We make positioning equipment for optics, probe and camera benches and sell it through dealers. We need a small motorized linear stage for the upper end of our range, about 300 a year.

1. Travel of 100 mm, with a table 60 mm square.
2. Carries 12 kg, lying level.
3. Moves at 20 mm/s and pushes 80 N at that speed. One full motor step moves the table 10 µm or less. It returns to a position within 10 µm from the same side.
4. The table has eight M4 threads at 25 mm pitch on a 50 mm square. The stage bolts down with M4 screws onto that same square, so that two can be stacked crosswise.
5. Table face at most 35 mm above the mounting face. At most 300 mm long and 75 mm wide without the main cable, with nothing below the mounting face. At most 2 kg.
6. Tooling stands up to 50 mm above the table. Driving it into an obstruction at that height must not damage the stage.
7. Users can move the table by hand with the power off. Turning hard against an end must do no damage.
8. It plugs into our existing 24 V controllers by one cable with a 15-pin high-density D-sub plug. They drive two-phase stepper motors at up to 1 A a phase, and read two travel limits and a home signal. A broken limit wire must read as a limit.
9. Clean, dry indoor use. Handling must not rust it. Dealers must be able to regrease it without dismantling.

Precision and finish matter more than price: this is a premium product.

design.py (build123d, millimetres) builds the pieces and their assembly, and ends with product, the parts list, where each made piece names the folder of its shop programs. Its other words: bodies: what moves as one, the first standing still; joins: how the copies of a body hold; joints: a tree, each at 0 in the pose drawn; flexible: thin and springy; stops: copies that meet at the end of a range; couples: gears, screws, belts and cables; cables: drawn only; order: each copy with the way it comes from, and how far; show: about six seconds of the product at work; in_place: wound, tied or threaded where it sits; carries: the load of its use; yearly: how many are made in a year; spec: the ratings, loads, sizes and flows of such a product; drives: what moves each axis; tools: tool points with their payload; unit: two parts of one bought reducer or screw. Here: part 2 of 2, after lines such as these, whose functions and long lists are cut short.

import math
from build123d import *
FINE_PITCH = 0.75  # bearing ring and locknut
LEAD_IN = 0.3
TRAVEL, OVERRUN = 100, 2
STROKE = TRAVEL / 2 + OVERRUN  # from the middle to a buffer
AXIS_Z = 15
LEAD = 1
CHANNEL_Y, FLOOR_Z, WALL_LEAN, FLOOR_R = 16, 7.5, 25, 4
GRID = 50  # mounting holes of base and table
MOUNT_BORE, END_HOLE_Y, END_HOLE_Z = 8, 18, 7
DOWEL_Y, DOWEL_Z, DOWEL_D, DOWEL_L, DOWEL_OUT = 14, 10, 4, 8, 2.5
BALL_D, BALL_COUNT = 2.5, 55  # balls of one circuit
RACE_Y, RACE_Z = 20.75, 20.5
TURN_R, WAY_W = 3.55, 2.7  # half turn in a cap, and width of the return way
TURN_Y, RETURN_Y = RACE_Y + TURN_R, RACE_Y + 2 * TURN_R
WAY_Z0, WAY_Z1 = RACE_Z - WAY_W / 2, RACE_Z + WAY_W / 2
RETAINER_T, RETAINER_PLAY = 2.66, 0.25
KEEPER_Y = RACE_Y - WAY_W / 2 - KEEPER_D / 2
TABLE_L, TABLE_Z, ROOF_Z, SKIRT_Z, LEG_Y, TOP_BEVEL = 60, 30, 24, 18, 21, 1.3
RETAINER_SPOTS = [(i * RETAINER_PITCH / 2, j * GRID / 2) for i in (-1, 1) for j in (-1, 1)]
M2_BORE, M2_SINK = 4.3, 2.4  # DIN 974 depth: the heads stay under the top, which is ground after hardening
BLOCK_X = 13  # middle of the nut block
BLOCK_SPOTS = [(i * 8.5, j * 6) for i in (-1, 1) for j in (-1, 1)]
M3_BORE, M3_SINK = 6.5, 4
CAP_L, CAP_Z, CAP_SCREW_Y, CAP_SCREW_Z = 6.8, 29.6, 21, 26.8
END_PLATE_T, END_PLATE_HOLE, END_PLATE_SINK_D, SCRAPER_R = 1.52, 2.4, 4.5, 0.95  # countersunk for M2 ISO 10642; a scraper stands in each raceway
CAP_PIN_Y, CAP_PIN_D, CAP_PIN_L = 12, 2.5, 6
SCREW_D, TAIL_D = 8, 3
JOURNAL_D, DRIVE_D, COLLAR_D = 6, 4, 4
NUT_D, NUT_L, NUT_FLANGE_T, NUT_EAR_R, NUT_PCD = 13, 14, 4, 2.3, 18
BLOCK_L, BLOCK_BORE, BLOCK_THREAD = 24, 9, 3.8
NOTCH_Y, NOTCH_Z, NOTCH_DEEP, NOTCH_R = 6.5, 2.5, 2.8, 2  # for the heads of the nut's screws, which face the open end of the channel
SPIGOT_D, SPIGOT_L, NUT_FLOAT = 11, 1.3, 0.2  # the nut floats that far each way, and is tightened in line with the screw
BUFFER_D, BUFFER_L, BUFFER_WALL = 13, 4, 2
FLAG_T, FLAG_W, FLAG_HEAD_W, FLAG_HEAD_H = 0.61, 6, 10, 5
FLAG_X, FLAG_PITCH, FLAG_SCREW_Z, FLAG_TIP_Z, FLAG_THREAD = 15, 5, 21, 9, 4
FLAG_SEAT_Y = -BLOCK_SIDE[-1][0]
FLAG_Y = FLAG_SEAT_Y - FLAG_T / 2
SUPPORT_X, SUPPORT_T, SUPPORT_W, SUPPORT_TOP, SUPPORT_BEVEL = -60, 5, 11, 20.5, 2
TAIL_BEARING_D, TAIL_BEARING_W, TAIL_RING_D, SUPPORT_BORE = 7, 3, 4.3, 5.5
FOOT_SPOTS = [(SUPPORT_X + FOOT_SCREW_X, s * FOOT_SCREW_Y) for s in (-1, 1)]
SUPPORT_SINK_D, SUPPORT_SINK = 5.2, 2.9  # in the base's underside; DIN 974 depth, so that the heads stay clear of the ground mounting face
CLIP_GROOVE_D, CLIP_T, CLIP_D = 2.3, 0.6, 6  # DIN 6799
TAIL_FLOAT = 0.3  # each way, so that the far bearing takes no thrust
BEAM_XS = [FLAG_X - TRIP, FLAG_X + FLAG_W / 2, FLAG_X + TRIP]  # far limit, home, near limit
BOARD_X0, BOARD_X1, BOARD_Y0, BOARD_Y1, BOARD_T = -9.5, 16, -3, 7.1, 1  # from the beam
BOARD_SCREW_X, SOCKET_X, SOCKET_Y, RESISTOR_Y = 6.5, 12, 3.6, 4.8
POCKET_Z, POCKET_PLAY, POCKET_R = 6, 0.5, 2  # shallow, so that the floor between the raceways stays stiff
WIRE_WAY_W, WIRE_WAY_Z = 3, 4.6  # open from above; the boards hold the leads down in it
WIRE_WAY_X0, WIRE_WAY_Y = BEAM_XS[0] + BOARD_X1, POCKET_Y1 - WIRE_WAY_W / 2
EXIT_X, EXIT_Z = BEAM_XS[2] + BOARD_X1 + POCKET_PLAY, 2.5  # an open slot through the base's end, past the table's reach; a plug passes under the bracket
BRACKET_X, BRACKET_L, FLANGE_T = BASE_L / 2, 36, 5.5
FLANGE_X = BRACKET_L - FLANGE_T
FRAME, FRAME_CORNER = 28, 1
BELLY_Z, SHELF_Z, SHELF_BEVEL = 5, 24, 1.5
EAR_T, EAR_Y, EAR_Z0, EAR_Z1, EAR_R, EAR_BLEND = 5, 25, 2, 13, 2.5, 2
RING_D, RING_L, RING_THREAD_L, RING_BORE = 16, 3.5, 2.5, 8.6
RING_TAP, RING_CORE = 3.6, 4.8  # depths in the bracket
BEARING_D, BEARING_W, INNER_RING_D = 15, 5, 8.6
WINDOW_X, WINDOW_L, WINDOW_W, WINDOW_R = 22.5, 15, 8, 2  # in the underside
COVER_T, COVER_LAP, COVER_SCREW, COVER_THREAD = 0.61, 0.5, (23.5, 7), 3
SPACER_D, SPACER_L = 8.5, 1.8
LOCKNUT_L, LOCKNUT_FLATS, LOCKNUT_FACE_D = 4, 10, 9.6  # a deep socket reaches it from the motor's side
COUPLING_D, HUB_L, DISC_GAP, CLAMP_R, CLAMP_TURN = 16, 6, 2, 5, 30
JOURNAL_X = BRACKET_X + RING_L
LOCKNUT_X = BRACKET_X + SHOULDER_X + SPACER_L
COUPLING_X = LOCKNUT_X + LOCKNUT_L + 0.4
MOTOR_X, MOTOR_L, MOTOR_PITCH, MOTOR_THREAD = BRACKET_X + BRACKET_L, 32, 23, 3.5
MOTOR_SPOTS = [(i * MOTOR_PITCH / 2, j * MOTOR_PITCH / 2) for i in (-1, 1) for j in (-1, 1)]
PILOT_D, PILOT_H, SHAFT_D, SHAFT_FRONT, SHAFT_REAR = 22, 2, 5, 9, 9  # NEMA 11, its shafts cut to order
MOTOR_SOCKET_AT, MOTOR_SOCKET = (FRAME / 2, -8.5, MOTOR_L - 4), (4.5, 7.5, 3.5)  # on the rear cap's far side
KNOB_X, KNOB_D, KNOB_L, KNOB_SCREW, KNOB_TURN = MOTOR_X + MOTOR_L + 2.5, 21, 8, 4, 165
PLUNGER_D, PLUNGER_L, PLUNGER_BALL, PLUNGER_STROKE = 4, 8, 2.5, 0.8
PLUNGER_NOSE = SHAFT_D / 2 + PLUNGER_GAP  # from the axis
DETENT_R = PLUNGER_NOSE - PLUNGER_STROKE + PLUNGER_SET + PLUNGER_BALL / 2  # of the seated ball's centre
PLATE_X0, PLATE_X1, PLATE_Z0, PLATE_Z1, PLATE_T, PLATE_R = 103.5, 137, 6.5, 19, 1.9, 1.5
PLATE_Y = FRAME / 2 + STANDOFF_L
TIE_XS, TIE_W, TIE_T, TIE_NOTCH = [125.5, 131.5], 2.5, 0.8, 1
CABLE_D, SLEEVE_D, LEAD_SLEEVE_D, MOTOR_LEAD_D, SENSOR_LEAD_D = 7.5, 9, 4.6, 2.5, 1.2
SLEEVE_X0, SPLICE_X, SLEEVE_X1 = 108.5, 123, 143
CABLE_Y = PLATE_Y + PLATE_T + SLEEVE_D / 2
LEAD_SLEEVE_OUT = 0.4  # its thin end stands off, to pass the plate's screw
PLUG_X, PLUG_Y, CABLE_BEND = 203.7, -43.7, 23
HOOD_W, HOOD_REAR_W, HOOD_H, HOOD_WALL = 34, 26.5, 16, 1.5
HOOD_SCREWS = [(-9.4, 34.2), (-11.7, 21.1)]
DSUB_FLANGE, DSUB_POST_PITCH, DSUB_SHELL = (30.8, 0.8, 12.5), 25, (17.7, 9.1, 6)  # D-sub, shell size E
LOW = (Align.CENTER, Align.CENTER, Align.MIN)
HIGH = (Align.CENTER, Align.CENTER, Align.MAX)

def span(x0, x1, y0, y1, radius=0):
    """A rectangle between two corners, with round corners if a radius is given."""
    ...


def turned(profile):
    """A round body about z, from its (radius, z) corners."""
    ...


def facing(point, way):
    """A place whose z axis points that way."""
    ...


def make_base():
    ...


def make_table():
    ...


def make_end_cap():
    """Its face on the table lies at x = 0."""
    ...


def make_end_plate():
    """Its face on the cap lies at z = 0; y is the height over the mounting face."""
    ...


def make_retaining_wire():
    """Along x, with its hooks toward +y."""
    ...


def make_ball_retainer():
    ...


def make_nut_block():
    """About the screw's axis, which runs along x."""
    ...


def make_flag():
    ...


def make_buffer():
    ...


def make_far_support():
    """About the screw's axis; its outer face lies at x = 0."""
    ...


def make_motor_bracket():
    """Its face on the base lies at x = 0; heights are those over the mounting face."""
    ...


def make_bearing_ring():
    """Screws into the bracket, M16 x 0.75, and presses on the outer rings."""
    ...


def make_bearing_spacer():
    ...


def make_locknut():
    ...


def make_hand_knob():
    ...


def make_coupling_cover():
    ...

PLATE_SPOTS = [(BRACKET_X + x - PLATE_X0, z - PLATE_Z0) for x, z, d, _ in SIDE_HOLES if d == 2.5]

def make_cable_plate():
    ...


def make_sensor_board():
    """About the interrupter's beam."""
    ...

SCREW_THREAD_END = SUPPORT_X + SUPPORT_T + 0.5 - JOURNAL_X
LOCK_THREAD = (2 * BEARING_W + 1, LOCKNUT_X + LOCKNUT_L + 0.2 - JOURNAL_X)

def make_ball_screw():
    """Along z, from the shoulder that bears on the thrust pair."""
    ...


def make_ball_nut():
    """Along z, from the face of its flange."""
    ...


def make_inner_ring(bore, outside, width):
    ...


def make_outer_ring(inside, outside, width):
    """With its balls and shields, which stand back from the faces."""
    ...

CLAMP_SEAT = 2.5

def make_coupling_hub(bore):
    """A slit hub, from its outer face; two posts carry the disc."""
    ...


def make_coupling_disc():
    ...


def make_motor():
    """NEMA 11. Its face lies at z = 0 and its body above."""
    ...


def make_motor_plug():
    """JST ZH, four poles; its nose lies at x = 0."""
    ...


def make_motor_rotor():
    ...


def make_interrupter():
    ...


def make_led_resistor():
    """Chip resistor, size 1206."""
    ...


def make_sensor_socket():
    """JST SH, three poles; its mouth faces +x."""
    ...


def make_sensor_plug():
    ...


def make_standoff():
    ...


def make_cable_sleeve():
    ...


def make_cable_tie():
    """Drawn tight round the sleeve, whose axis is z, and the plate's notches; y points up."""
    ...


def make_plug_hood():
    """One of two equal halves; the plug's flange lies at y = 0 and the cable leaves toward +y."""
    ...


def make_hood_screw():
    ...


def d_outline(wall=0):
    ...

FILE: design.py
def make_plug_shell():
    """Its flange's front lies at z = 0 and its mouth toward +z."""
    with BuildPart() as shell:
        with BuildSketch():
            RectangleRounded(DSUB_FLANGE[0], DSUB_FLANGE[2], 1)
        extrude(amount=-DSUB_FLANGE[1])
        extrude(d_outline(), amount=DSUB_SHELL[2])
        extrude(d_outline(), amount=-4, dir=(0, 0, 1))
        extrude(d_outline(0.4), amount=DSUB_SHELL[2], both=True, mode=Mode.SUBTRACT)
        with GridLocations(DSUB_POST_PITCH, 0, 2, 1):
            Hole(2.85 / 2)
    return shell.part


PIN_SPOTS = [((i - 2) * 2.29 + (0.57 if row == 0 else -0.57), row * 1.98) for row in (-1, 0, 1) for i in range(5)]


def make_plug_insulator():
    with BuildPart() as insulator:
        extrude(d_outline(0.4), amount=-4.5, dir=(0, 0, 1))
        with Locations(*PIN_SPOTS):
            Hole(0.4)
    return insulator.part


def make_plug_pin():
    return turned([(0, -7.5), (0.4, -7.5), (0.4, 4.8), (0.15, 5.2), (0, 5.2)])


def make_plug_post():
    with BuildPart() as post:
        with BuildSketch():
            RegularPolygon(4.75 / 2, 6, major_radius=False)
        extrude(amount=DSUB_SHELL[2] + 0.3)
        Cylinder(2.85 / 2, 4, align=HIGH)
        with Locations((0, 0, DSUB_SHELL[2] + 0.3)):
            CounterSinkHole(1.15, 1.5, 5, 90)  # 4-40 UNC
    return post.part


# ---------------------------------------------------------------- standard parts

def make_cap_screw(d, length):
    """ISO 4762."""
    head, key = {2: (3.8, 1.5), 2.5: (4.5, 2), 3: (5.5, 2.5)}[d]
    with BuildPart() as screw:
        add(turned([(0, -length), (0.38 * d, -length), (d / 2, 0.12 * d - length), (d / 2, 0), (head / 2, 0), (head / 2, 0.9 * d), (head / 2 - 0.08 * d, d), (0, d)]))
        with BuildSketch(Plane.XY.offset(d)):
            RegularPolygon(key / 2, 6, major_radius=False)
        extrude(amount=-0.55 * d, mode=Mode.SUBTRACT)
    return screw.part


def make_pan_screw():
    """ISO 7045 M2 x 4."""
    with BuildPart() as screw:
        add(turned([(0, -4), (0.76, -4), (1, -3.76), (1, 0), (2, 0), (2, 0.72), (1.2, 1.6), (0, 1.6)]))
        with BuildSketch(Plane.XY.offset(1.6)):
            Rectangle(2, 0.5)
            Rectangle(0.5, 2)
        extrude(amount=-0.9, mode=Mode.SUBTRACT)
    return screw.part


def make_locknut_screw():
    """ISO 4026 M2 x 2."""
    d = length = 2
    with BuildPart() as screw:
        add(turned([(0, -length), (0.38 * d, -length), (d / 2, 0.12 * d - length), (d / 2, 0), (0, 0)]))
        with BuildSketch():
            RegularPolygon(0.9 / 2, 6, major_radius=False)
        extrude(amount=-0.39 * length, mode=Mode.SUBTRACT)
    return screw.part


def make_sunk_screw():
    """ISO 10642 M2 x 12, from the top of its head."""
    with BuildPart() as screw:
        add(turned([(0, -12), (0.8, -12), (1, -11.8), (1, -1.24), (2.24, 0), (0, 0)]))
        with BuildSketch():
            RegularPolygon(1.3 / 2, 6, major_radius=False)
        extrude(amount=-0.88, mode=Mode.SUBTRACT)
    return screw.part


def make_knob_screw():
    """Body of the ball plunger, from its nose, which is rolled in over the ball; its spring stays undrawn."""
    with BuildPart() as screw:
        Cylinder(PLUNGER_D / 2, PLUNGER_L, align=LOW)
        chamfer(screw.edges().filter_by(GeomType.CIRCLE), LEAD_IN)
        Cylinder(PLUNGER_BALL / 2 - 0.03, 0.15, align=LOW, mode=Mode.SUBTRACT)
        with Locations((0, 0, 0.15)):
            Cylinder(PLUNGER_BALL / 2 + 0.05, 0.7 * PLUNGER_L, align=LOW, mode=Mode.SUBTRACT)
        with Locations((0, 0, PLUNGER_L)):  # slot
            Box(0.6, PLUNGER_D, 0.7, align=HIGH, mode=Mode.SUBTRACT)
    return screw.part


def make_knob_screw_tip():
    """The plunger's ball."""
    with BuildPart() as tip:
        Sphere(PLUNGER_BALL / 2)
    return tip.part


def make_dowel(d, length):
    """ISO 2338."""
    with BuildPart() as dowel:
        Cylinder(d / 2, length, align=LOW)
        chamfer(dowel.edges().filter_by(GeomType.CIRCLE), d / 10)
    return dowel.part


def make_e_clip():
    """DIN 6799, open toward +x."""
    with BuildPart() as clip:
        with BuildSketch():
            Circle(CLIP_D / 2)
            Circle(CLIP_GROOVE_D / 2, mode=Mode.SUBTRACT)
            add(span(0, CLIP_D, -0.97, 0.97), mode=Mode.SUBTRACT)
        extrude(amount=CLIP_T)
    return clip.part


def make_ball():
    with BuildPart() as ball:
        Sphere(BALL_D / 2)
    return ball.part


def ball_spot(i):
    """Where ball i lies in the circuit on the +y side."""
    half = TABLE_L + math.pi * TURN_R
    way, s = divmod((i + 0.5) * 2 * half / BALL_COUNT, half)
    sign = -1 if way else 1
    if s < TABLE_L:
        return sign * (s - TABLE_L / 2), TURN_Y - sign * TURN_R
    turn = (s - TABLE_L) / TURN_R
    return sign * (TABLE_L / 2 + TURN_R * math.sin(turn)), TURN_Y - sign * TURN_R * math.cos(turn)


BALL_SPOTS = [(x, s * y) for s in (-1, 1) for x, y in map(ball_spot, range(BALL_COUNT))]


def on_axis(x, turn=0):
    """A place on the screw's axis: its z points to the motor, its x to +y and its y up, before it is turned."""
    return Plane.YZ.location * Location((0, AXIS_Z, x), (0, 0, turn))


if __name__ == "__main__":
    end_cap, ball_retainer, buffer, sensor_board = make_end_cap(), make_ball_retainer(), make_buffer(), make_sensor_board()
    thrust_inner, thrust_outer = make_inner_ring(JOURNAL_D, INNER_RING_D, BEARING_W), make_outer_ring(INNER_RING_D, BEARING_D, BEARING_W)
    interrupter, sensor_socket, sensor_plug, standoff, cable_tie = make_interrupter(), make_sensor_socket(), make_sensor_plug(), make_standoff(), make_cable_tie()
    plug_hood, hood_screw, plug_pin, plug_post = make_plug_hood(), make_hood_screw(), make_plug_pin(), make_plug_post()
    ball, pan_screw, bracket_dowel, cap_dowel = make_ball(), make_pan_screw(), make_dowel(DOWEL_D, DOWEL_L), make_dowel(CAP_PIN_D, CAP_PIN_L)
    end_plate, retaining_wire, sunk_screw, led_resistor = make_end_plate(), make_retaining_wire(), make_sunk_screw(), make_led_resistor()
    m2x3, m2x6, m2x12 = (make_cap_screw(2, length) for length in (3, 6, 12))
    m25x5, m25x8, m25x25 = (make_cap_screw(2.5, length) for length in (5, 8, 25))
    m3x6, m3x10 = make_cap_screw(3, 6), make_cap_screw(3, 10)

    sides, up, down = (-1, 1), (0, 0, 1), (0, 0, -1)
    nut_x = BLOCK_X + BLOCK_L / 2
    thrust_xs = [JOURNAL_X, JOURNAL_X + BEARING_W]
    hubs = [on_axis(COUPLING_X, CLAMP_TURN - 180), on_axis(COUPLING_X + 2 * HUB_L + DISC_GAP, CLAMP_TURN) * Rot(180, 0, 0)]
    knob_screw = on_axis(KNOB_X, KNOB_TURN) * facing((0, 0, KNOB_SCREW), (1, 0, 0))
    boards = [Location((x, FLAG_Y, POCKET_Z + BOARD_T)) for x in BEAM_XS]
    plug = Location((PLUG_X, PLUG_Y, HOOD_H / 2))
    halves = [plug, plug * Rot(0, 180, 0)]
    mouth = plug * Rot(90, 0, 0)

    assembly = Compound(children=[
        Location() * make_base(),  # Base-1
        *[facing((BRACKET_X + DOWEL_OUT - DOWEL_L, s * DOWEL_Y, DOWEL_Z), (1, 0, 0)) * bracket_dowel for s in sides],  # Bracket dowel
        *[place * Pos(0, 0, -BOARD_T) * sensor_board for place in boards],  # Sensor board
        *[place * interrupter for place in boards],  # Interrupter
        *[place * Pos(SOCKET_X, SOCKET_Y) * sensor_socket for place in boards],  # Sensor socket
        *[place * Pos(0, RESISTOR_Y) * led_resistor for place in boards],  # LED resistor
        *[place * Pos(SOCKET_X, SOCKET_Y) * sensor_plug for place in boards],  # Sensor plug
        *[place * Pos(s * BOARD_SCREW_X, 0) * pan_screw for place in boards for s in sides],  # Board screw
        Location((SUPPORT_X, 0, AXIS_Z)) * make_far_support(),  # Far support-1
        *[facing((x, y, SUPPORT_SINK), down) * m25x5 for x, y in FOOT_SPOTS],  # Support screw
        on_axis(SUPPORT_X) * make_outer_ring(TAIL_RING_D, TAIL_BEARING_D, TAIL_BEARING_W),  # Far bearing outer-1
        on_axis(SUPPORT_X) * make_inner_ring(TAIL_D, TAIL_RING_D, TAIL_BEARING_W),  # Far bearing inner-1
        on_axis(SUPPORT_X - TAIL_FLOAT - CLIP_T, -90) * make_e_clip(),  # E-clip-1
        Location((BRACKET_X, 0, 0)) * make_motor_bracket(),  # Motor bracket-1
        *[facing((BRACKET_X + EAR_T, s * END_HOLE_Y, END_HOLE_Z), (1, 0, 0)) * m3x10 for s in sides],  # Bracket screw
        *[on_axis(x) * thrust_outer for x in thrust_xs],  # Thrust bearing outer
        *[on_axis(x) * thrust_inner for x in thrust_xs],  # Thrust bearing inner
        on_axis(BRACKET_X) * make_bearing_ring(),  # Bearing ring-1
        on_axis(JOURNAL_X) * make_ball_screw(),  # Ball screw-1
        on_axis(LOCKNUT_X - SPACER_L) * make_bearing_spacer(),  # Bearing spacer-1
        on_axis(LOCKNUT_X, 180) * make_locknut(),  # Locknut-1
        on_axis(LOCKNUT_X, 180) * facing((0, LOCKNUT_FLATS / 2, LOCKNUT_L / 2), (0, 1, 0)) * make_locknut_screw(),  # Locknut screw-1
        hubs[0] * make_coupling_hub(DRIVE_D),  # Screw hub-1
        hubs[1] * make_coupling_hub(SHAFT_D),  # Motor hub-1
        on_axis(COUPLING_X + HUB_L + DISC_GAP / 2) * make_coupling_disc(),  # Coupling disc-1
        *[hub * facing((CLAMP_R, CLAMP_SEAT, HUB_L / 2), (0, 1, 0)) * m2x6 for hub in hubs],  # Clamp screw
        Location((BRACKET_X + WINDOW_X, 0, BELLY_Z - COVER_T)) * make_coupling_cover(),  # Coupling cover-1
        *[facing((BRACKET_X + COVER_SCREW[0], s * COVER_SCREW[1], BELLY_Z - COVER_T), down) * m2x3 for s in sides],  # Cover screw
        on_axis(MOTOR_X) * make_motor(),  # Motor-1
        on_axis(MOTOR_X, KNOB_TURN - 90) * make_motor_rotor(),  # Motor rotor-1
        on_axis(MOTOR_X) * Pos(MOTOR_SOCKET_AT) * Pos(1, 0, 0) * make_motor_plug(),  # Motor plug-1
        *[facing((BRACKET_X + FLANGE_X, y, AXIS_Z + z), (-1, 0, 0)) * m25x8 for y, z in MOTOR_SPOTS],  # Motor screw
        on_axis(KNOB_X, KNOB_TURN) * make_hand_knob(),  # Hand knob-1
        knob_screw * Pos(0, 0, PLUNGER_NOSE) * make_knob_screw(),  # Knob screw-1
        knob_screw * Pos(0, 0, DETENT_R) * make_knob_screw_tip(),  # Knob screw tip-1
        on_axis(nut_x) * make_ball_nut(),  # Ball nut-1
        Location((BLOCK_X, 0, AXIS_Z)) * make_nut_block(),  # Nut block-1
        *[facing((nut_x - BLOCK_L + NOTCH_DEEP, s * NUT_PCD / 2, AXIS_Z), (-1, 0, 0)) * m25x25 for s in sides],  # Nut screw
        *[on_axis(x) * buffer for x in (nut_x - BLOCK_L - BUFFER_L, nut_x + NUT_L)],  # Buffer
        Location((FLAG_X, FLAG_SEAT_Y, FLAG_SCREW_Z), (90, 0, 0)) * make_flag(),  # Flag-1
        *[facing((FLAG_X + s * FLAG_PITCH / 2, FLAG_SEAT_Y - FLAG_T, FLAG_SCREW_Z), (0, -1, 0)) * pan_screw for s in sides],  # Flag screw
        Location() * make_table(),  # Table-1
        *[Location((BLOCK_X + x, y, TABLE_Z - M3_SINK)) * m3x6 for x, y in BLOCK_SPOTS],  # Block screw
        *[Location((e * TABLE_L / 2, 0, 0), (0, 0, 90 - e * 90)) * end_cap for e in sides],  # End cap
        *[facing((e * (TABLE_L - CAP_PIN_L) / 2, s * CAP_PIN_Y, CAP_SCREW_Z), (e, 0, 0)) * cap_dowel for e in sides for s in sides],  # Cap dowel
        *[Location((e * (TABLE_L / 2 + CAP_L), 0, 0), (90, e * 90, 0)) * end_plate for e in sides],  # End plate
        *[facing((e * (TABLE_L / 2 + CAP_L + END_PLATE_T - 0.01), s * CAP_SCREW_Y, CAP_SCREW_Z), (e, 0, 0)) * sunk_screw for e in sides for s in sides],  # Cap screw
        *[Location((x, y, RACE_Z)) * ball for x, y in BALL_SPOTS],  # Guide ball
        *[Location((0, s * KEEPER_Y, RACE_Z), (0, 0, 90 - s * 90)) * retaining_wire for s in sides],  # Retaining wire
        *[Location((0, s * GRID / 2, WAY_Z0 - RETAINER_T), (0, 0, 90 - s * 90)) * ball_retainer for s in sides],  # Ball retainer
        *[Location((x, y, TABLE_Z - M2_SINK)) * m2x12 for x, y in RETAINER_SPOTS],  # Retainer screw
        *[facing((PLATE_X0 + x, FRAME / 2, PLATE_Z0 + z), (0, 1, 0)) * standoff for x, z in PLATE_SPOTS],  # Standoff
        Location((PLATE_X0, PLATE_Y + PLATE_T, PLATE_Z0), (90, 0, 0)) * make_cable_plate(),  # Cable plate-1
        *[facing((PLATE_X0 + x, PLATE_Y + PLATE_T, PLATE_Z0 + z), (0, 1, 0)) * m25x8 for x, z in PLATE_SPOTS],  # Plate screw
        Pos(0, CABLE_Y) * on_axis(SLEEVE_X0) * make_cable_sleeve(),  # Cable sleeve-1
        *[Pos(0, CABLE_Y) * on_axis(x) * cable_tie for x in TIE_XS],  # Cable tie
        *[half * plug_hood for half in halves],  # Plug hood
        *[half * Pos(x, y, HOOD_H / 2 - 0.3) * hood_screw for half in halves for x, y in HOOD_SCREWS],  # Hood screw
        mouth * make_plug_shell(),  # Plug shell-1
        mouth * make_plug_insulator(),  # Plug insulator-1
        *[mouth * Pos(x, y) * plug_pin for x, y in PIN_SPOTS],  # Plug pin
        *[mouth * Pos(s * DSUB_POST_PITCH / 2, 0) * plug_post for s in sides],  # Plug post
    ])


def copies(name, count):
    return [f"{name}-{i + 1}" for i in range(count)]


def thread(male, d, pitch, start, end):
    return {"male": male, "d": d, "pitch": pitch, "from": list(start), "to": list(end)}


def put(names, way=None, travel=None):
    step = {"put": [names] if isinstance(names, str) else names}
    return {**step, "from": list(way), "travel": travel} if way else step


def across(angle):
    """A way square to the screw, at that angle from +y toward +z."""
    return 0, math.cos(math.radians(angle)), math.sin(math.radians(angle))


def ball_steps():
    """The loaded rows go into their raceways from the inside, the rest from below; neighbours in turn."""
    steps = {}
    for i, (x, y) in enumerate(BALL_SPOTS):
        way = (0, -math.copysign(1, y), 0) if abs(x) < TABLE_L / 2 + 0.9 and abs(y) < TURN_Y else DOWN
        steps.setdefault((way, i % BALL_COUNT % 2), []).append(f"Guide ball-{i + 1}")
    return [put(names, way, 8) for (way, _), names in steps.items()]


def cable(d, points):
    return {"d": d, "finish": "black rubber", "through": [["frame", list(p), list(way)] for p, way in points]}


def motor_lead():
    """Four wires, from the motor's plug, under the cable and round into the sleeve."""
    x, y, z = MOTOR_X + MOTOR_SOCKET_AT[2], MOTOR_SOCKET_AT[0] + 5.5, AXIS_Z + MOTOR_SOCKET_AT[1]
    sleeve = (CABLE_Y + LEAD_SLEEVE_OUT, AXIS_Z + 0.72)
    return cable(MOTOR_LEAD_D, [((x, y, z), FAR), ((x - 12, y + 12, z - 1.5), WEST), ((SLEEVE_X0 + 0.5, y + 12, 1.4), WEST), ((SLEEVE_X0 - 7, y + 8, 9), (0, -0.5, 1)),
                                ((SLEEVE_X0 + 0.5, *sleeve), EAST), ((SPLICE_X + 0.5, *sleeve), EAST)])


def sensor_lead(k):
    """From the plug of board k, down into the wire way, out through the slot in the base's end and under the bracket to the sleeve."""
    x, mouth = BEAM_XS[k] + SOCKET_X, (FLAG_Y + SOCKET_Y, POCKET_Z + BOARD_T + 1.55)
    y, lane, low = [WIRE_WAY_Y + 0.65, WIRE_WAY_Y - 0.65, mouth[0]][k], 106.5 + 1.3 * k, WIRE_WAY_Z + 0.65
    out, under = [(-1.1, 0.83), (0, 1.38), (1.1, 0.83)][k]
    sleeve = (CABLE_Y + LEAD_SLEEVE_OUT + out, AXIS_Z - under)
    way = [((x + 12, y, FLOOR_Z), (1, 0, -0.3)), ((x + 20, y, low), EAST), ((EXIT_X + 1, y, low), EAST)] if k < 2 else []
    return cable(SENSOR_LEAD_D, [((x + 2, *mouth), EAST), ((x + 4.5, *mouth), EAST), *way, ((BRACKET_X + 1, y, 3.4), EAST), ((lane - 5, y, 3), EAST), ((lane, y + 5, 2.5), FAR),
                                 ((lane, CABLE_Y - 9, 2.5), FAR), ((SLEEVE_X0 - 4.5 + 0.8 * k, sleeve[0], 9), UP), ((SLEEVE_X0 + 0.5, *sleeve), EAST), ((SPLICE_X + 0.5, *sleeve), EAST)])


UP, DOWN, EAST, WEST, NEAR, FAR = (0, 0, 1), (0, 0, -1), (1, 0, 0), (-1, 0, 0), (0, -1, 0), (0, 1, 0)
STEPPER = "NEMA 11 stepper motor 28 x 32, both shafts 5 x 9 and the rear one's detent to order, JST ZH socket, 0.67 A, 0.06 N m"
BALL_SCREW = "ground ball screw and nut 8 x 1, C3, preloaded, tapped oval flange and ends to order, 0.75 kN"
THRUST = "angular contact ball bearing 6 x 15 x 5, matched back to back"
COUPLING = "clamping disc coupling 16 x 14, bores 4 and 5, 0.5 N m"
PLUG = "D-sub plug HD15 with hood and 4-40 posts, 3 A"
PLUNGER = "ball plunger M4 x 8, slot, stainless steel, heavy spring, 12 to 22 N"
STAINLESS, BLACK = "stainless steel", "black plastic"

product = {
    "name": "Motorized linear stage, 60 mm table, 100 mm travel",
    "yearly": 300,
    "pieces": {
        "Base": {"folder": "base", "material": "stainless steel 420", "finish": STAINLESS},
        "Table": {"folder": "table", "material": "stainless steel 420", "finish": STAINLESS},
        "End cap": {"folder": "end_cap", "material": "acetal (POM)", "finish": "#c3c7cb plastic"},
        "End plate": {"folder": "end_plate", "material": "stainless steel 304", "finish": STAINLESS},
        "Retaining wire": {"folder": "retaining_wire", "material": "stainless steel 304", "finish": STAINLESS},
        "Ball retainer": {"folder": "ball_retainer", "material": "stainless steel 304", "finish": STAINLESS},
        "Nut block": {"folder": "nut_block", "material": "stainless steel 303", "finish": STAINLESS},
        "Flag": {"folder": "flag", "material": "stainless steel 304", "finish": STAINLESS},
        "Buffer": {"folder": "buffer", "material": "rubber NBR", "finish": "black rubber"},
        "Far support": {"folder": "far_support", "material": "stainless steel 303", "finish": STAINLESS},
        "Motor bracket": {"folder": "motor_bracket", "material": "aluminium 6061-T6", "finish": "aluminium",
                          "threads": [thread(False, RING_D, FINE_PITCH, (0, 0, AXIS_Z), (RING_TAP, 0, AXIS_Z))]},
        "Bearing ring": {"folder": "bearing_ring", "material": "steel C45", "finish": "blackened steel",
                         "threads": [thread(True, RING_D, FINE_PITCH, (0, 0, 0), (0, 0, RING_THREAD_L))]},
        "Bearing spacer": {"folder": "bearing_spacer", "material": "steel C45", "finish": "blackened steel"},
        "Locknut": {"folder": "locknut", "material": "steel C45", "finish": "blackened steel"},
        "Hand knob": {"folder": "hand_knob", "material": "aluminium 6061-T6", "finish": "black anodise"},
        "Coupling cover": {"folder": "coupling_cover", "material": "stainless steel 304", "finish": STAINLESS},
        "Cable plate": {"folder": "cable_plate", "material": "stainless steel 304", "finish": STAINLESS},
        "Sensor board": {"folder": "sensor_board", "material": "FR4", "finish": "green plastic"},
        "Ball screw": {"bought": BALL_SCREW, "material": "bearing steel", "finish": "bright steel", "grams": 62,
                       "threads": [thread(True, SCREW_D, LEAD, (0, 0, SCREW_THREAD_END), (0, 0, 0)), thread(True, JOURNAL_D, FINE_PITCH, (0, 0, LOCK_THREAD[0]), (0, 0, LOCK_THREAD[1]))]},
        "Ball nut": {"bought": BALL_SCREW, "material": "bearing steel", "finish": "grey steel", "grams": 11,
                     "threads": [thread(False, SCREW_D, LEAD, (0, 0, -SPIGOT_L), (0, 0, NUT_L)),
                                 *[thread(False, 2.5, 0.45, (s * NUT_PCD / 2, 0, 0), (s * NUT_PCD / 2, 0, NUT_FLANGE_T)) for s in (-1, 1)]]},
        "Thrust bearing outer": {"bought": THRUST, "material": "bearing steel", "finish": "bright steel", "grams": 2.7},
        "Thrust bearing inner": {"bought": THRUST, "material": "bearing steel", "finish": "bright steel", "grams": 1.1},
        "Far bearing outer": {"bought": "BEARING 683", "finish": "dark grey steel"},
        "Far bearing inner": {"bought": "BEARING 683"},
        "E-clip": {"bought": "DIN6799 2.3", "finish": "blackened steel"},
        "Screw hub": {"bought": COUPLING, "material": "aluminium", "finish": "aluminium", "grams": 2.8,
                      "threads": [thread(False, 2, 0.4, (CLAMP_R, -0.3, HUB_L / 2), (CLAMP_R, -5.5, HUB_L / 2))]},
        "Motor hub": {"bought": COUPLING, "material": "aluminium", "finish": "aluminium", "grams": 2.7,
                      "threads": [thread(False, 2, 0.4, (CLAMP_R, -0.3, HUB_L / 2), (CLAMP_R, -5.5, HUB_L / 2))]},
        "Coupling disc": {"bought": COUPLING, "material": "stainless steel", "finish": STAINLESS, "grams": 0.4},
        "Motor": {"bought": STEPPER, "material": "laminated steel", "finish": "black paint", "grams": 82,
                  "threads": [thread(False, 2.5, 0.45, (x, y, 0), (x, y, MOTOR_THREAD)) for x, y in MOTOR_SPOTS]},
        "Motor rotor": {"bought": STEPPER, "material": "steel", "finish": "ground steel", "grams": 30},
        "Motor plug": {"bought": "JST ZH plug ZHR-4, keyed, 1 A", "material": "nylon", "finish": "white plastic", "grams": 0.06},
        "Interrupter": {"bought": "slotted photo-interrupter EE-SX1108, gap 2, 25 mA", "material": "plastic", "finish": BLACK, "grams": 0.1},
        "Sensor socket": {"bought": "JST SH socket SM03B-SRSS-TB, keyed, 1 A", "material": "nylon", "finish": "white plastic", "grams": 0.06},
        "LED resistor": {"bought": "chip resistor 1206, 0.25 W, value to suit the controller's sensor supply", "material": "ceramic", "finish": BLACK, "grams": 0.01},
        "Sensor plug": {"bought": "JST SH plug SHR-03V-S, keyed, 1 A", "material": "nylon", "finish": "white plastic", "grams": 0.04},
        "Standoff": {"bought": "round spacer M2.5 x 3, bore 2.7, outside 5", "material": "aluminium", "finish": "aluminium", "grams": 0.11},
        "Cable sleeve": {"bought": "heat-shrink sleeve 12 / 4, glue-lined", "material": "polyolefin", "finish": "black rubber", "grams": 1, "flexible": True},
        "Cable tie": {"bought": "cable tie 2.5 x 100, nylon, 80 N", "material": "nylon", "finish": BLACK, "grams": 0.2, "flexible": True},
        "Plug hood": {"bought": PLUG, "material": "ABS", "finish": BLACK, "grams": 4.5},
        "Hood screw": {"bought": PLUG, "material": "steel", "finish": "nickel", "grams": 0.5},
        "Plug shell": {"bought": PLUG, "material": "steel", "finish": "nickel", "grams": 3},
        "Plug insulator": {"bought": PLUG, "material": "PBT", "finish": BLACK, "grams": 0.8},
        "Plug pin": {"bought": PLUG, "material": "brass", "finish": "brass", "grams": 0.05},
        "Plug post": {"bought": PLUG, "material": "brass", "finish": "nickel", "grams": 1},
        "Guide ball": {"bought": "BALL 2.5"},  # graded 2 to 4 microns over size for preload, and drawn at size
        "Bracket dowel": {"bought": "ISO2338 4x8"},
        "Cap dowel": {"bought": "ISO2338 2.5x6"},
        "Board screw": {"bought": "ISO7045 M2x4"},
        "Flag screw": {"bought": "ISO7045 M2x4"},
        "Locknut screw": {"bought": "ISO4026 M2x2"},
        "Knob screw": {"bought": PLUNGER, "material": "stainless steel", "finish": STAINLESS, "grams": 0.55, "threads": [thread(True, PLUNGER_D, 0.7, (0, 0, 0), (0, 0, PLUNGER_L))]},
        "Knob screw tip": {"bought": PLUNGER, "material": "hardened stainless steel", "finish": STAINLESS, "grams": 0.064},
        "Support screw": {"bought": "ISO4762 M2.5x5"},  # class 12.9, drawn to 2000 N each, as the far support is a stop
        "Cap screw": {"bought": "ISO10642 M2x12", "finish": STAINLESS},
        **{name: {"bought": f"ISO4762 {size}", "finish": STAINLESS} for name, size in {
            "Bracket screw": "M3x10", "Clamp screw": "M2x6", "Cover screw": "M2x3", "Motor screw": "M2.5x8", "Nut screw": "M2.5x25",
            "Block screw": "M3x6", "Retainer screw": "M2x12", "Plate screw": "M2.5x8"}.items()},
    },
    "bodies": {
        "frame": ["Base-1"],
        "carriage": ["Table-1", "Ball nut-1", "Nut block-1", "Flag-1", *copies("End cap", 2), *copies("Cap dowel", 4), *copies("Cap screw", 4),
                     *copies("Guide ball", 2 * BALL_COUNT), *copies("Ball retainer", 2), *copies("Retainer screw", 4), *copies("Block screw", 4),
                     *copies("Nut screw", 2), *copies("Buffer", 2), *copies("Flag screw", 2), *copies("End plate", 2), *copies("Retaining wire", 2)],
        "spindle": ["Ball screw-1", *copies("Thrust bearing inner", 2), "Far bearing inner-1", "E-clip-1", "Bearing spacer-1", "Locknut-1", "Locknut screw-1",
                    "Screw hub-1", "Motor hub-1", "Coupling disc-1", *copies("Clamp screw", 2), "Motor rotor-1", "Hand knob-1", "Knob screw-1", "Knob screw tip-1"],
    },
    # The bearing ring and all screws are set with medium thread locker, which no join names
    "joins": [
        *[[dowel, "Base-1", "press"] for dowel in copies("Bracket dowel", 2)],
        *[[dowel, "Table-1", "press"] for dowel in copies("Cap dowel", 4)],
        *[[f"{part}-{k}", f"Sensor board-{k}", "solder"] for part in ("Interrupter", "Sensor socket", "LED resistor") for k in (1, 2, 3)],
        *[[f"Sensor plug-{k}", f"Sensor socket-{k}", "press"] for k in (1, 2, 3)], ["Motor plug-1", "Motor-1", "press"],  # they pull out of friction catches
        ["Knob screw tip-1", "Motor rotor-1", "snap"],
        ["Far bearing outer-1", "Far support-1", "glue"],
        ["Screw hub-1", "Ball screw-1", "clamp"], ["Motor hub-1", "Motor rotor-1", "clamp"],
        ["Buffer-1", "Nut block-1", "glue"], ["Buffer-2", "Ball nut-1", "glue"],
        *[[tie, held, "tie"] for tie in copies("Cable tie", 2) for held in ("Cable plate-1", "Cable sleeve-1")],
    ],
    "joints": [
        {"name": "X", "type": "slide", "on": "frame", "moves": "carriage", "at": [0, 0, RACE_Z], "axis": [1, 0, 0], "range": [-STROKE, STROKE]},
        {"name": "screw", "type": "hinge", "on": "frame", "moves": "spindle", "at": [JOURNAL_X + BEARING_W, 0, AXIS_Z], "axis": [1, 0, 0]},
    ],
    "stops": [{"joint": "X", "at": -STROKE, "between": ["Buffer-1", "Far support-1"]}, {"joint": "X", "at": STROKE, "between": ["Buffer-2", "Bearing ring-1"]}],
    "couples": [{"follows": "screw", "drive": "X", "ratio": -360 / LEAD, "between": ["Ball screw-1", "Ball nut-1"], "unit": True}],
    # A third of the holding torque at full speed, and half of it when slow, through the lead at 90 % efficiency. The motor stalls at 340 N.
    "drives": [{"joint": "X", "by": ["Motor-1", "Motor rotor-1"], "rated": 110, "peak": 170, "speed": 20, "brake": False}],
    "tools": [{"on": "Table-1", "at": [0, 0, TABLE_Z], "payload_kg": 12}],
    "carries": [{"on": ["Table-1"], "newtons": 118}],
    # Motor rail: 24 V chopper driver in the outside controller, 0.67 A a phase; plug pins 1 to 4, main cable, motor lead. The controller's stop button cuts it.
    # Sensor rail: 5 to 24 V from the controller, 7 mA a board, set by its resistor; plug pins 6 (plus) and 7 (ground), main cable, one three-wire lead to each board.
    # Far limit, near limit and home: NPN open collectors on plug pins 8, 9 and 10, to the controller's inputs. The shield lies on the plug's shell.
    "cables": [
        cable(CABLE_D, [((SPLICE_X + 0.5, CABLE_Y, AXIS_Z), EAST), ((SLEEVE_X1 + 5, CABLE_Y, AXIS_Z), EAST), ((PLUG_X - CABLE_BEND, CABLE_Y, AXIS_Z - 1), (1, 0, -0.1)),
                        ((PLUG_X, CABLE_Y - CABLE_BEND, HOOD_H / 2), NEAR), ((PLUG_X, PLUG_Y + 7.5, HOOD_H / 2), NEAR)]),
        motor_lead(),
        *[sensor_lead(k) for k in range(3)],
    ],
    "order": [
        put("Base-1"),
        put(copies("Bracket dowel", 2), EAST, 10),
        put("Far support-1", UP, 20),  # pushed against the shoulder of its seat
        put(copies("Support screw", 2), DOWN, 15),
        {"group": "plug", "steps": [
            put("Plug shell-1"), put("Plug insulator-1", FAR, 10), put(copies("Plug pin", 15), FAR, 15), put(copies("Plug post", 2), NEAR, 10),
            put("Plug hood-2", DOWN, 12), put("Plug hood-1", UP, 12), put(["Hood screw-1", "Hood screw-2"], UP, 15), put(["Hood screw-3", "Hood screw-4"], DOWN, 15)]},

        # The harness comes finished and tested. Its sensor leads are laid into the open wire way from above, and its sleeve lies beside the base until it is tied.
        put("@plug", UP, 20),
        *[step for k in (1, 2, 3) for step in (
            {"group": f"sensor {k}", "steps": [put(f"Sensor board-{k}"), put([f"Interrupter-{k}", f"Sensor socket-{k}", f"LED resistor-{k}"], UP, 8)]}, put(f"@sensor {k}", UP, 25))],
        put(copies("Board screw", 6), UP, 25),
        {"put": copies("Sensor plug", 3), "path": [[4, 0, 0], [0, 0, 20]]},
        {"group": "screw", "steps": [  # the nut's screws stay finger-tight until the table is on
            put(["Ball screw-1", "Ball nut-1"]), put("Buffer-2", EAST, 90), put("Nut block-1", WEST, 95), put(copies("Nut screw", 2), WEST, 35),
            put("Buffer-1", WEST, 70), put("Flag-1", NEAR, 8), put(copies("Flag screw", 2), NEAR, 8)]},
        {"group": "motor", "steps": [  # the coupling is clamped to the motor first, as the window shows only the screw's hub
            put(["Motor-1", "Motor rotor-1"]), put(["Screw hub-1", "Coupling disc-1", "Motor hub-1"], WEST, 10), put("Clamp screw-2", across(CLAMP_TURN - 90), 12),
            put("Hand knob-1", EAST, 12), put(["Knob screw-1", "Knob screw tip-1"], across(KNOB_TURN), 12)]},
        {"group": "drive", "steps": [
            put("Motor bracket-1"),
            put(["Thrust bearing outer-2", "Thrust bearing inner-2"], WEST, 20), put(["Thrust bearing outer-1", "Thrust bearing inner-1"], WEST, 15),
            put("Bearing ring-1", WEST, 10), put("@screw", WEST, 30), put("Bearing spacer-1", EAST, 30), put("Locknut-1", EAST, 30), put("Locknut screw-1", DOWN, 15),
            put("@motor", EAST, 25), put("Clamp screw-1", across(CLAMP_TURN - 90), 15), put(copies("Motor screw", 4), WEST, 35),
            put("Coupling cover-1", DOWN, 8), put(copies("Cover screw", 2), DOWN, 8)]},
        {"put": ["@drive"], "path": [[8, 0, 0], [0, 0, 30]]},
        put(copies("Bracket screw", 2), EAST, 15),
        put(copies("Standoff", 2), FAR, 8), put("Cable plate-1", FAR, 8), put(copies("Plate screw", 2), FAR, 12),
        put("Motor plug-1", FAR, 12),
        put("Cable sleeve-1", FAR, 12),
        {"put": copies("Cable tie", 2), "in_place": "tied"},
        {"group": "carriage", "steps": [
            put("Table-1"),
            *[step for k, way in ((1, WEST), (2, EAST)) for step in (
                put([f"Cap dowel-{2 * k - 1}", f"Cap dowel-{2 * k}"], way, 8), put(f"End cap-{k}", way, 10), put(f"End plate-{k}", way, 10),
                put([f"Cap screw-{2 * k - 1}", f"Cap screw-{2 * k}"], way, 15))],
            *ball_steps(), put("Retaining wire-1", FAR, 8), put("Retaining wire-2", NEAR, 8), put(copies("Ball retainer", 2), DOWN, 8), put(copies("Retainer screw", 4), UP, 15)]},
        put("@carriage", WEST, 140),  # the nut block hangs low by its float, and its tongue enters the table's groove
        put(copies("Block screw", 4), UP, 12),
        # With the table 45 toward the motor, a straight driver of 150 goes up the channel beside the far support and tightens the nut's screws.
        # The far bearing is bonded last, and cures with the table run to its end, so that the screw lies parallel to the raceways.
        put(["Far bearing outer-1", "Far bearing inner-1"], WEST, 8),
        put("E-clip-1", UP, 15),
    ],
    "show": [{"move": {"X": x}, "seconds": seconds, "steady": True} for x, seconds in ((TRAVEL / 2, 2.5), (-TRAVEL / 2, 5), (0, 2.5))],
    "spec": {
        "grams": 1700,
        "volts": 24,
        "mates": [["Table-1", "M4"], ["Motor bracket-1", "NEMA 11"]],
        "loads": [{"on": "Far support-1", "newtons": 740, "way": list(WEST), "at": [SUPPORT_X + SUPPORT_T, 0, AXIS_Z]}],  # the knob wound into the stop
    },
}
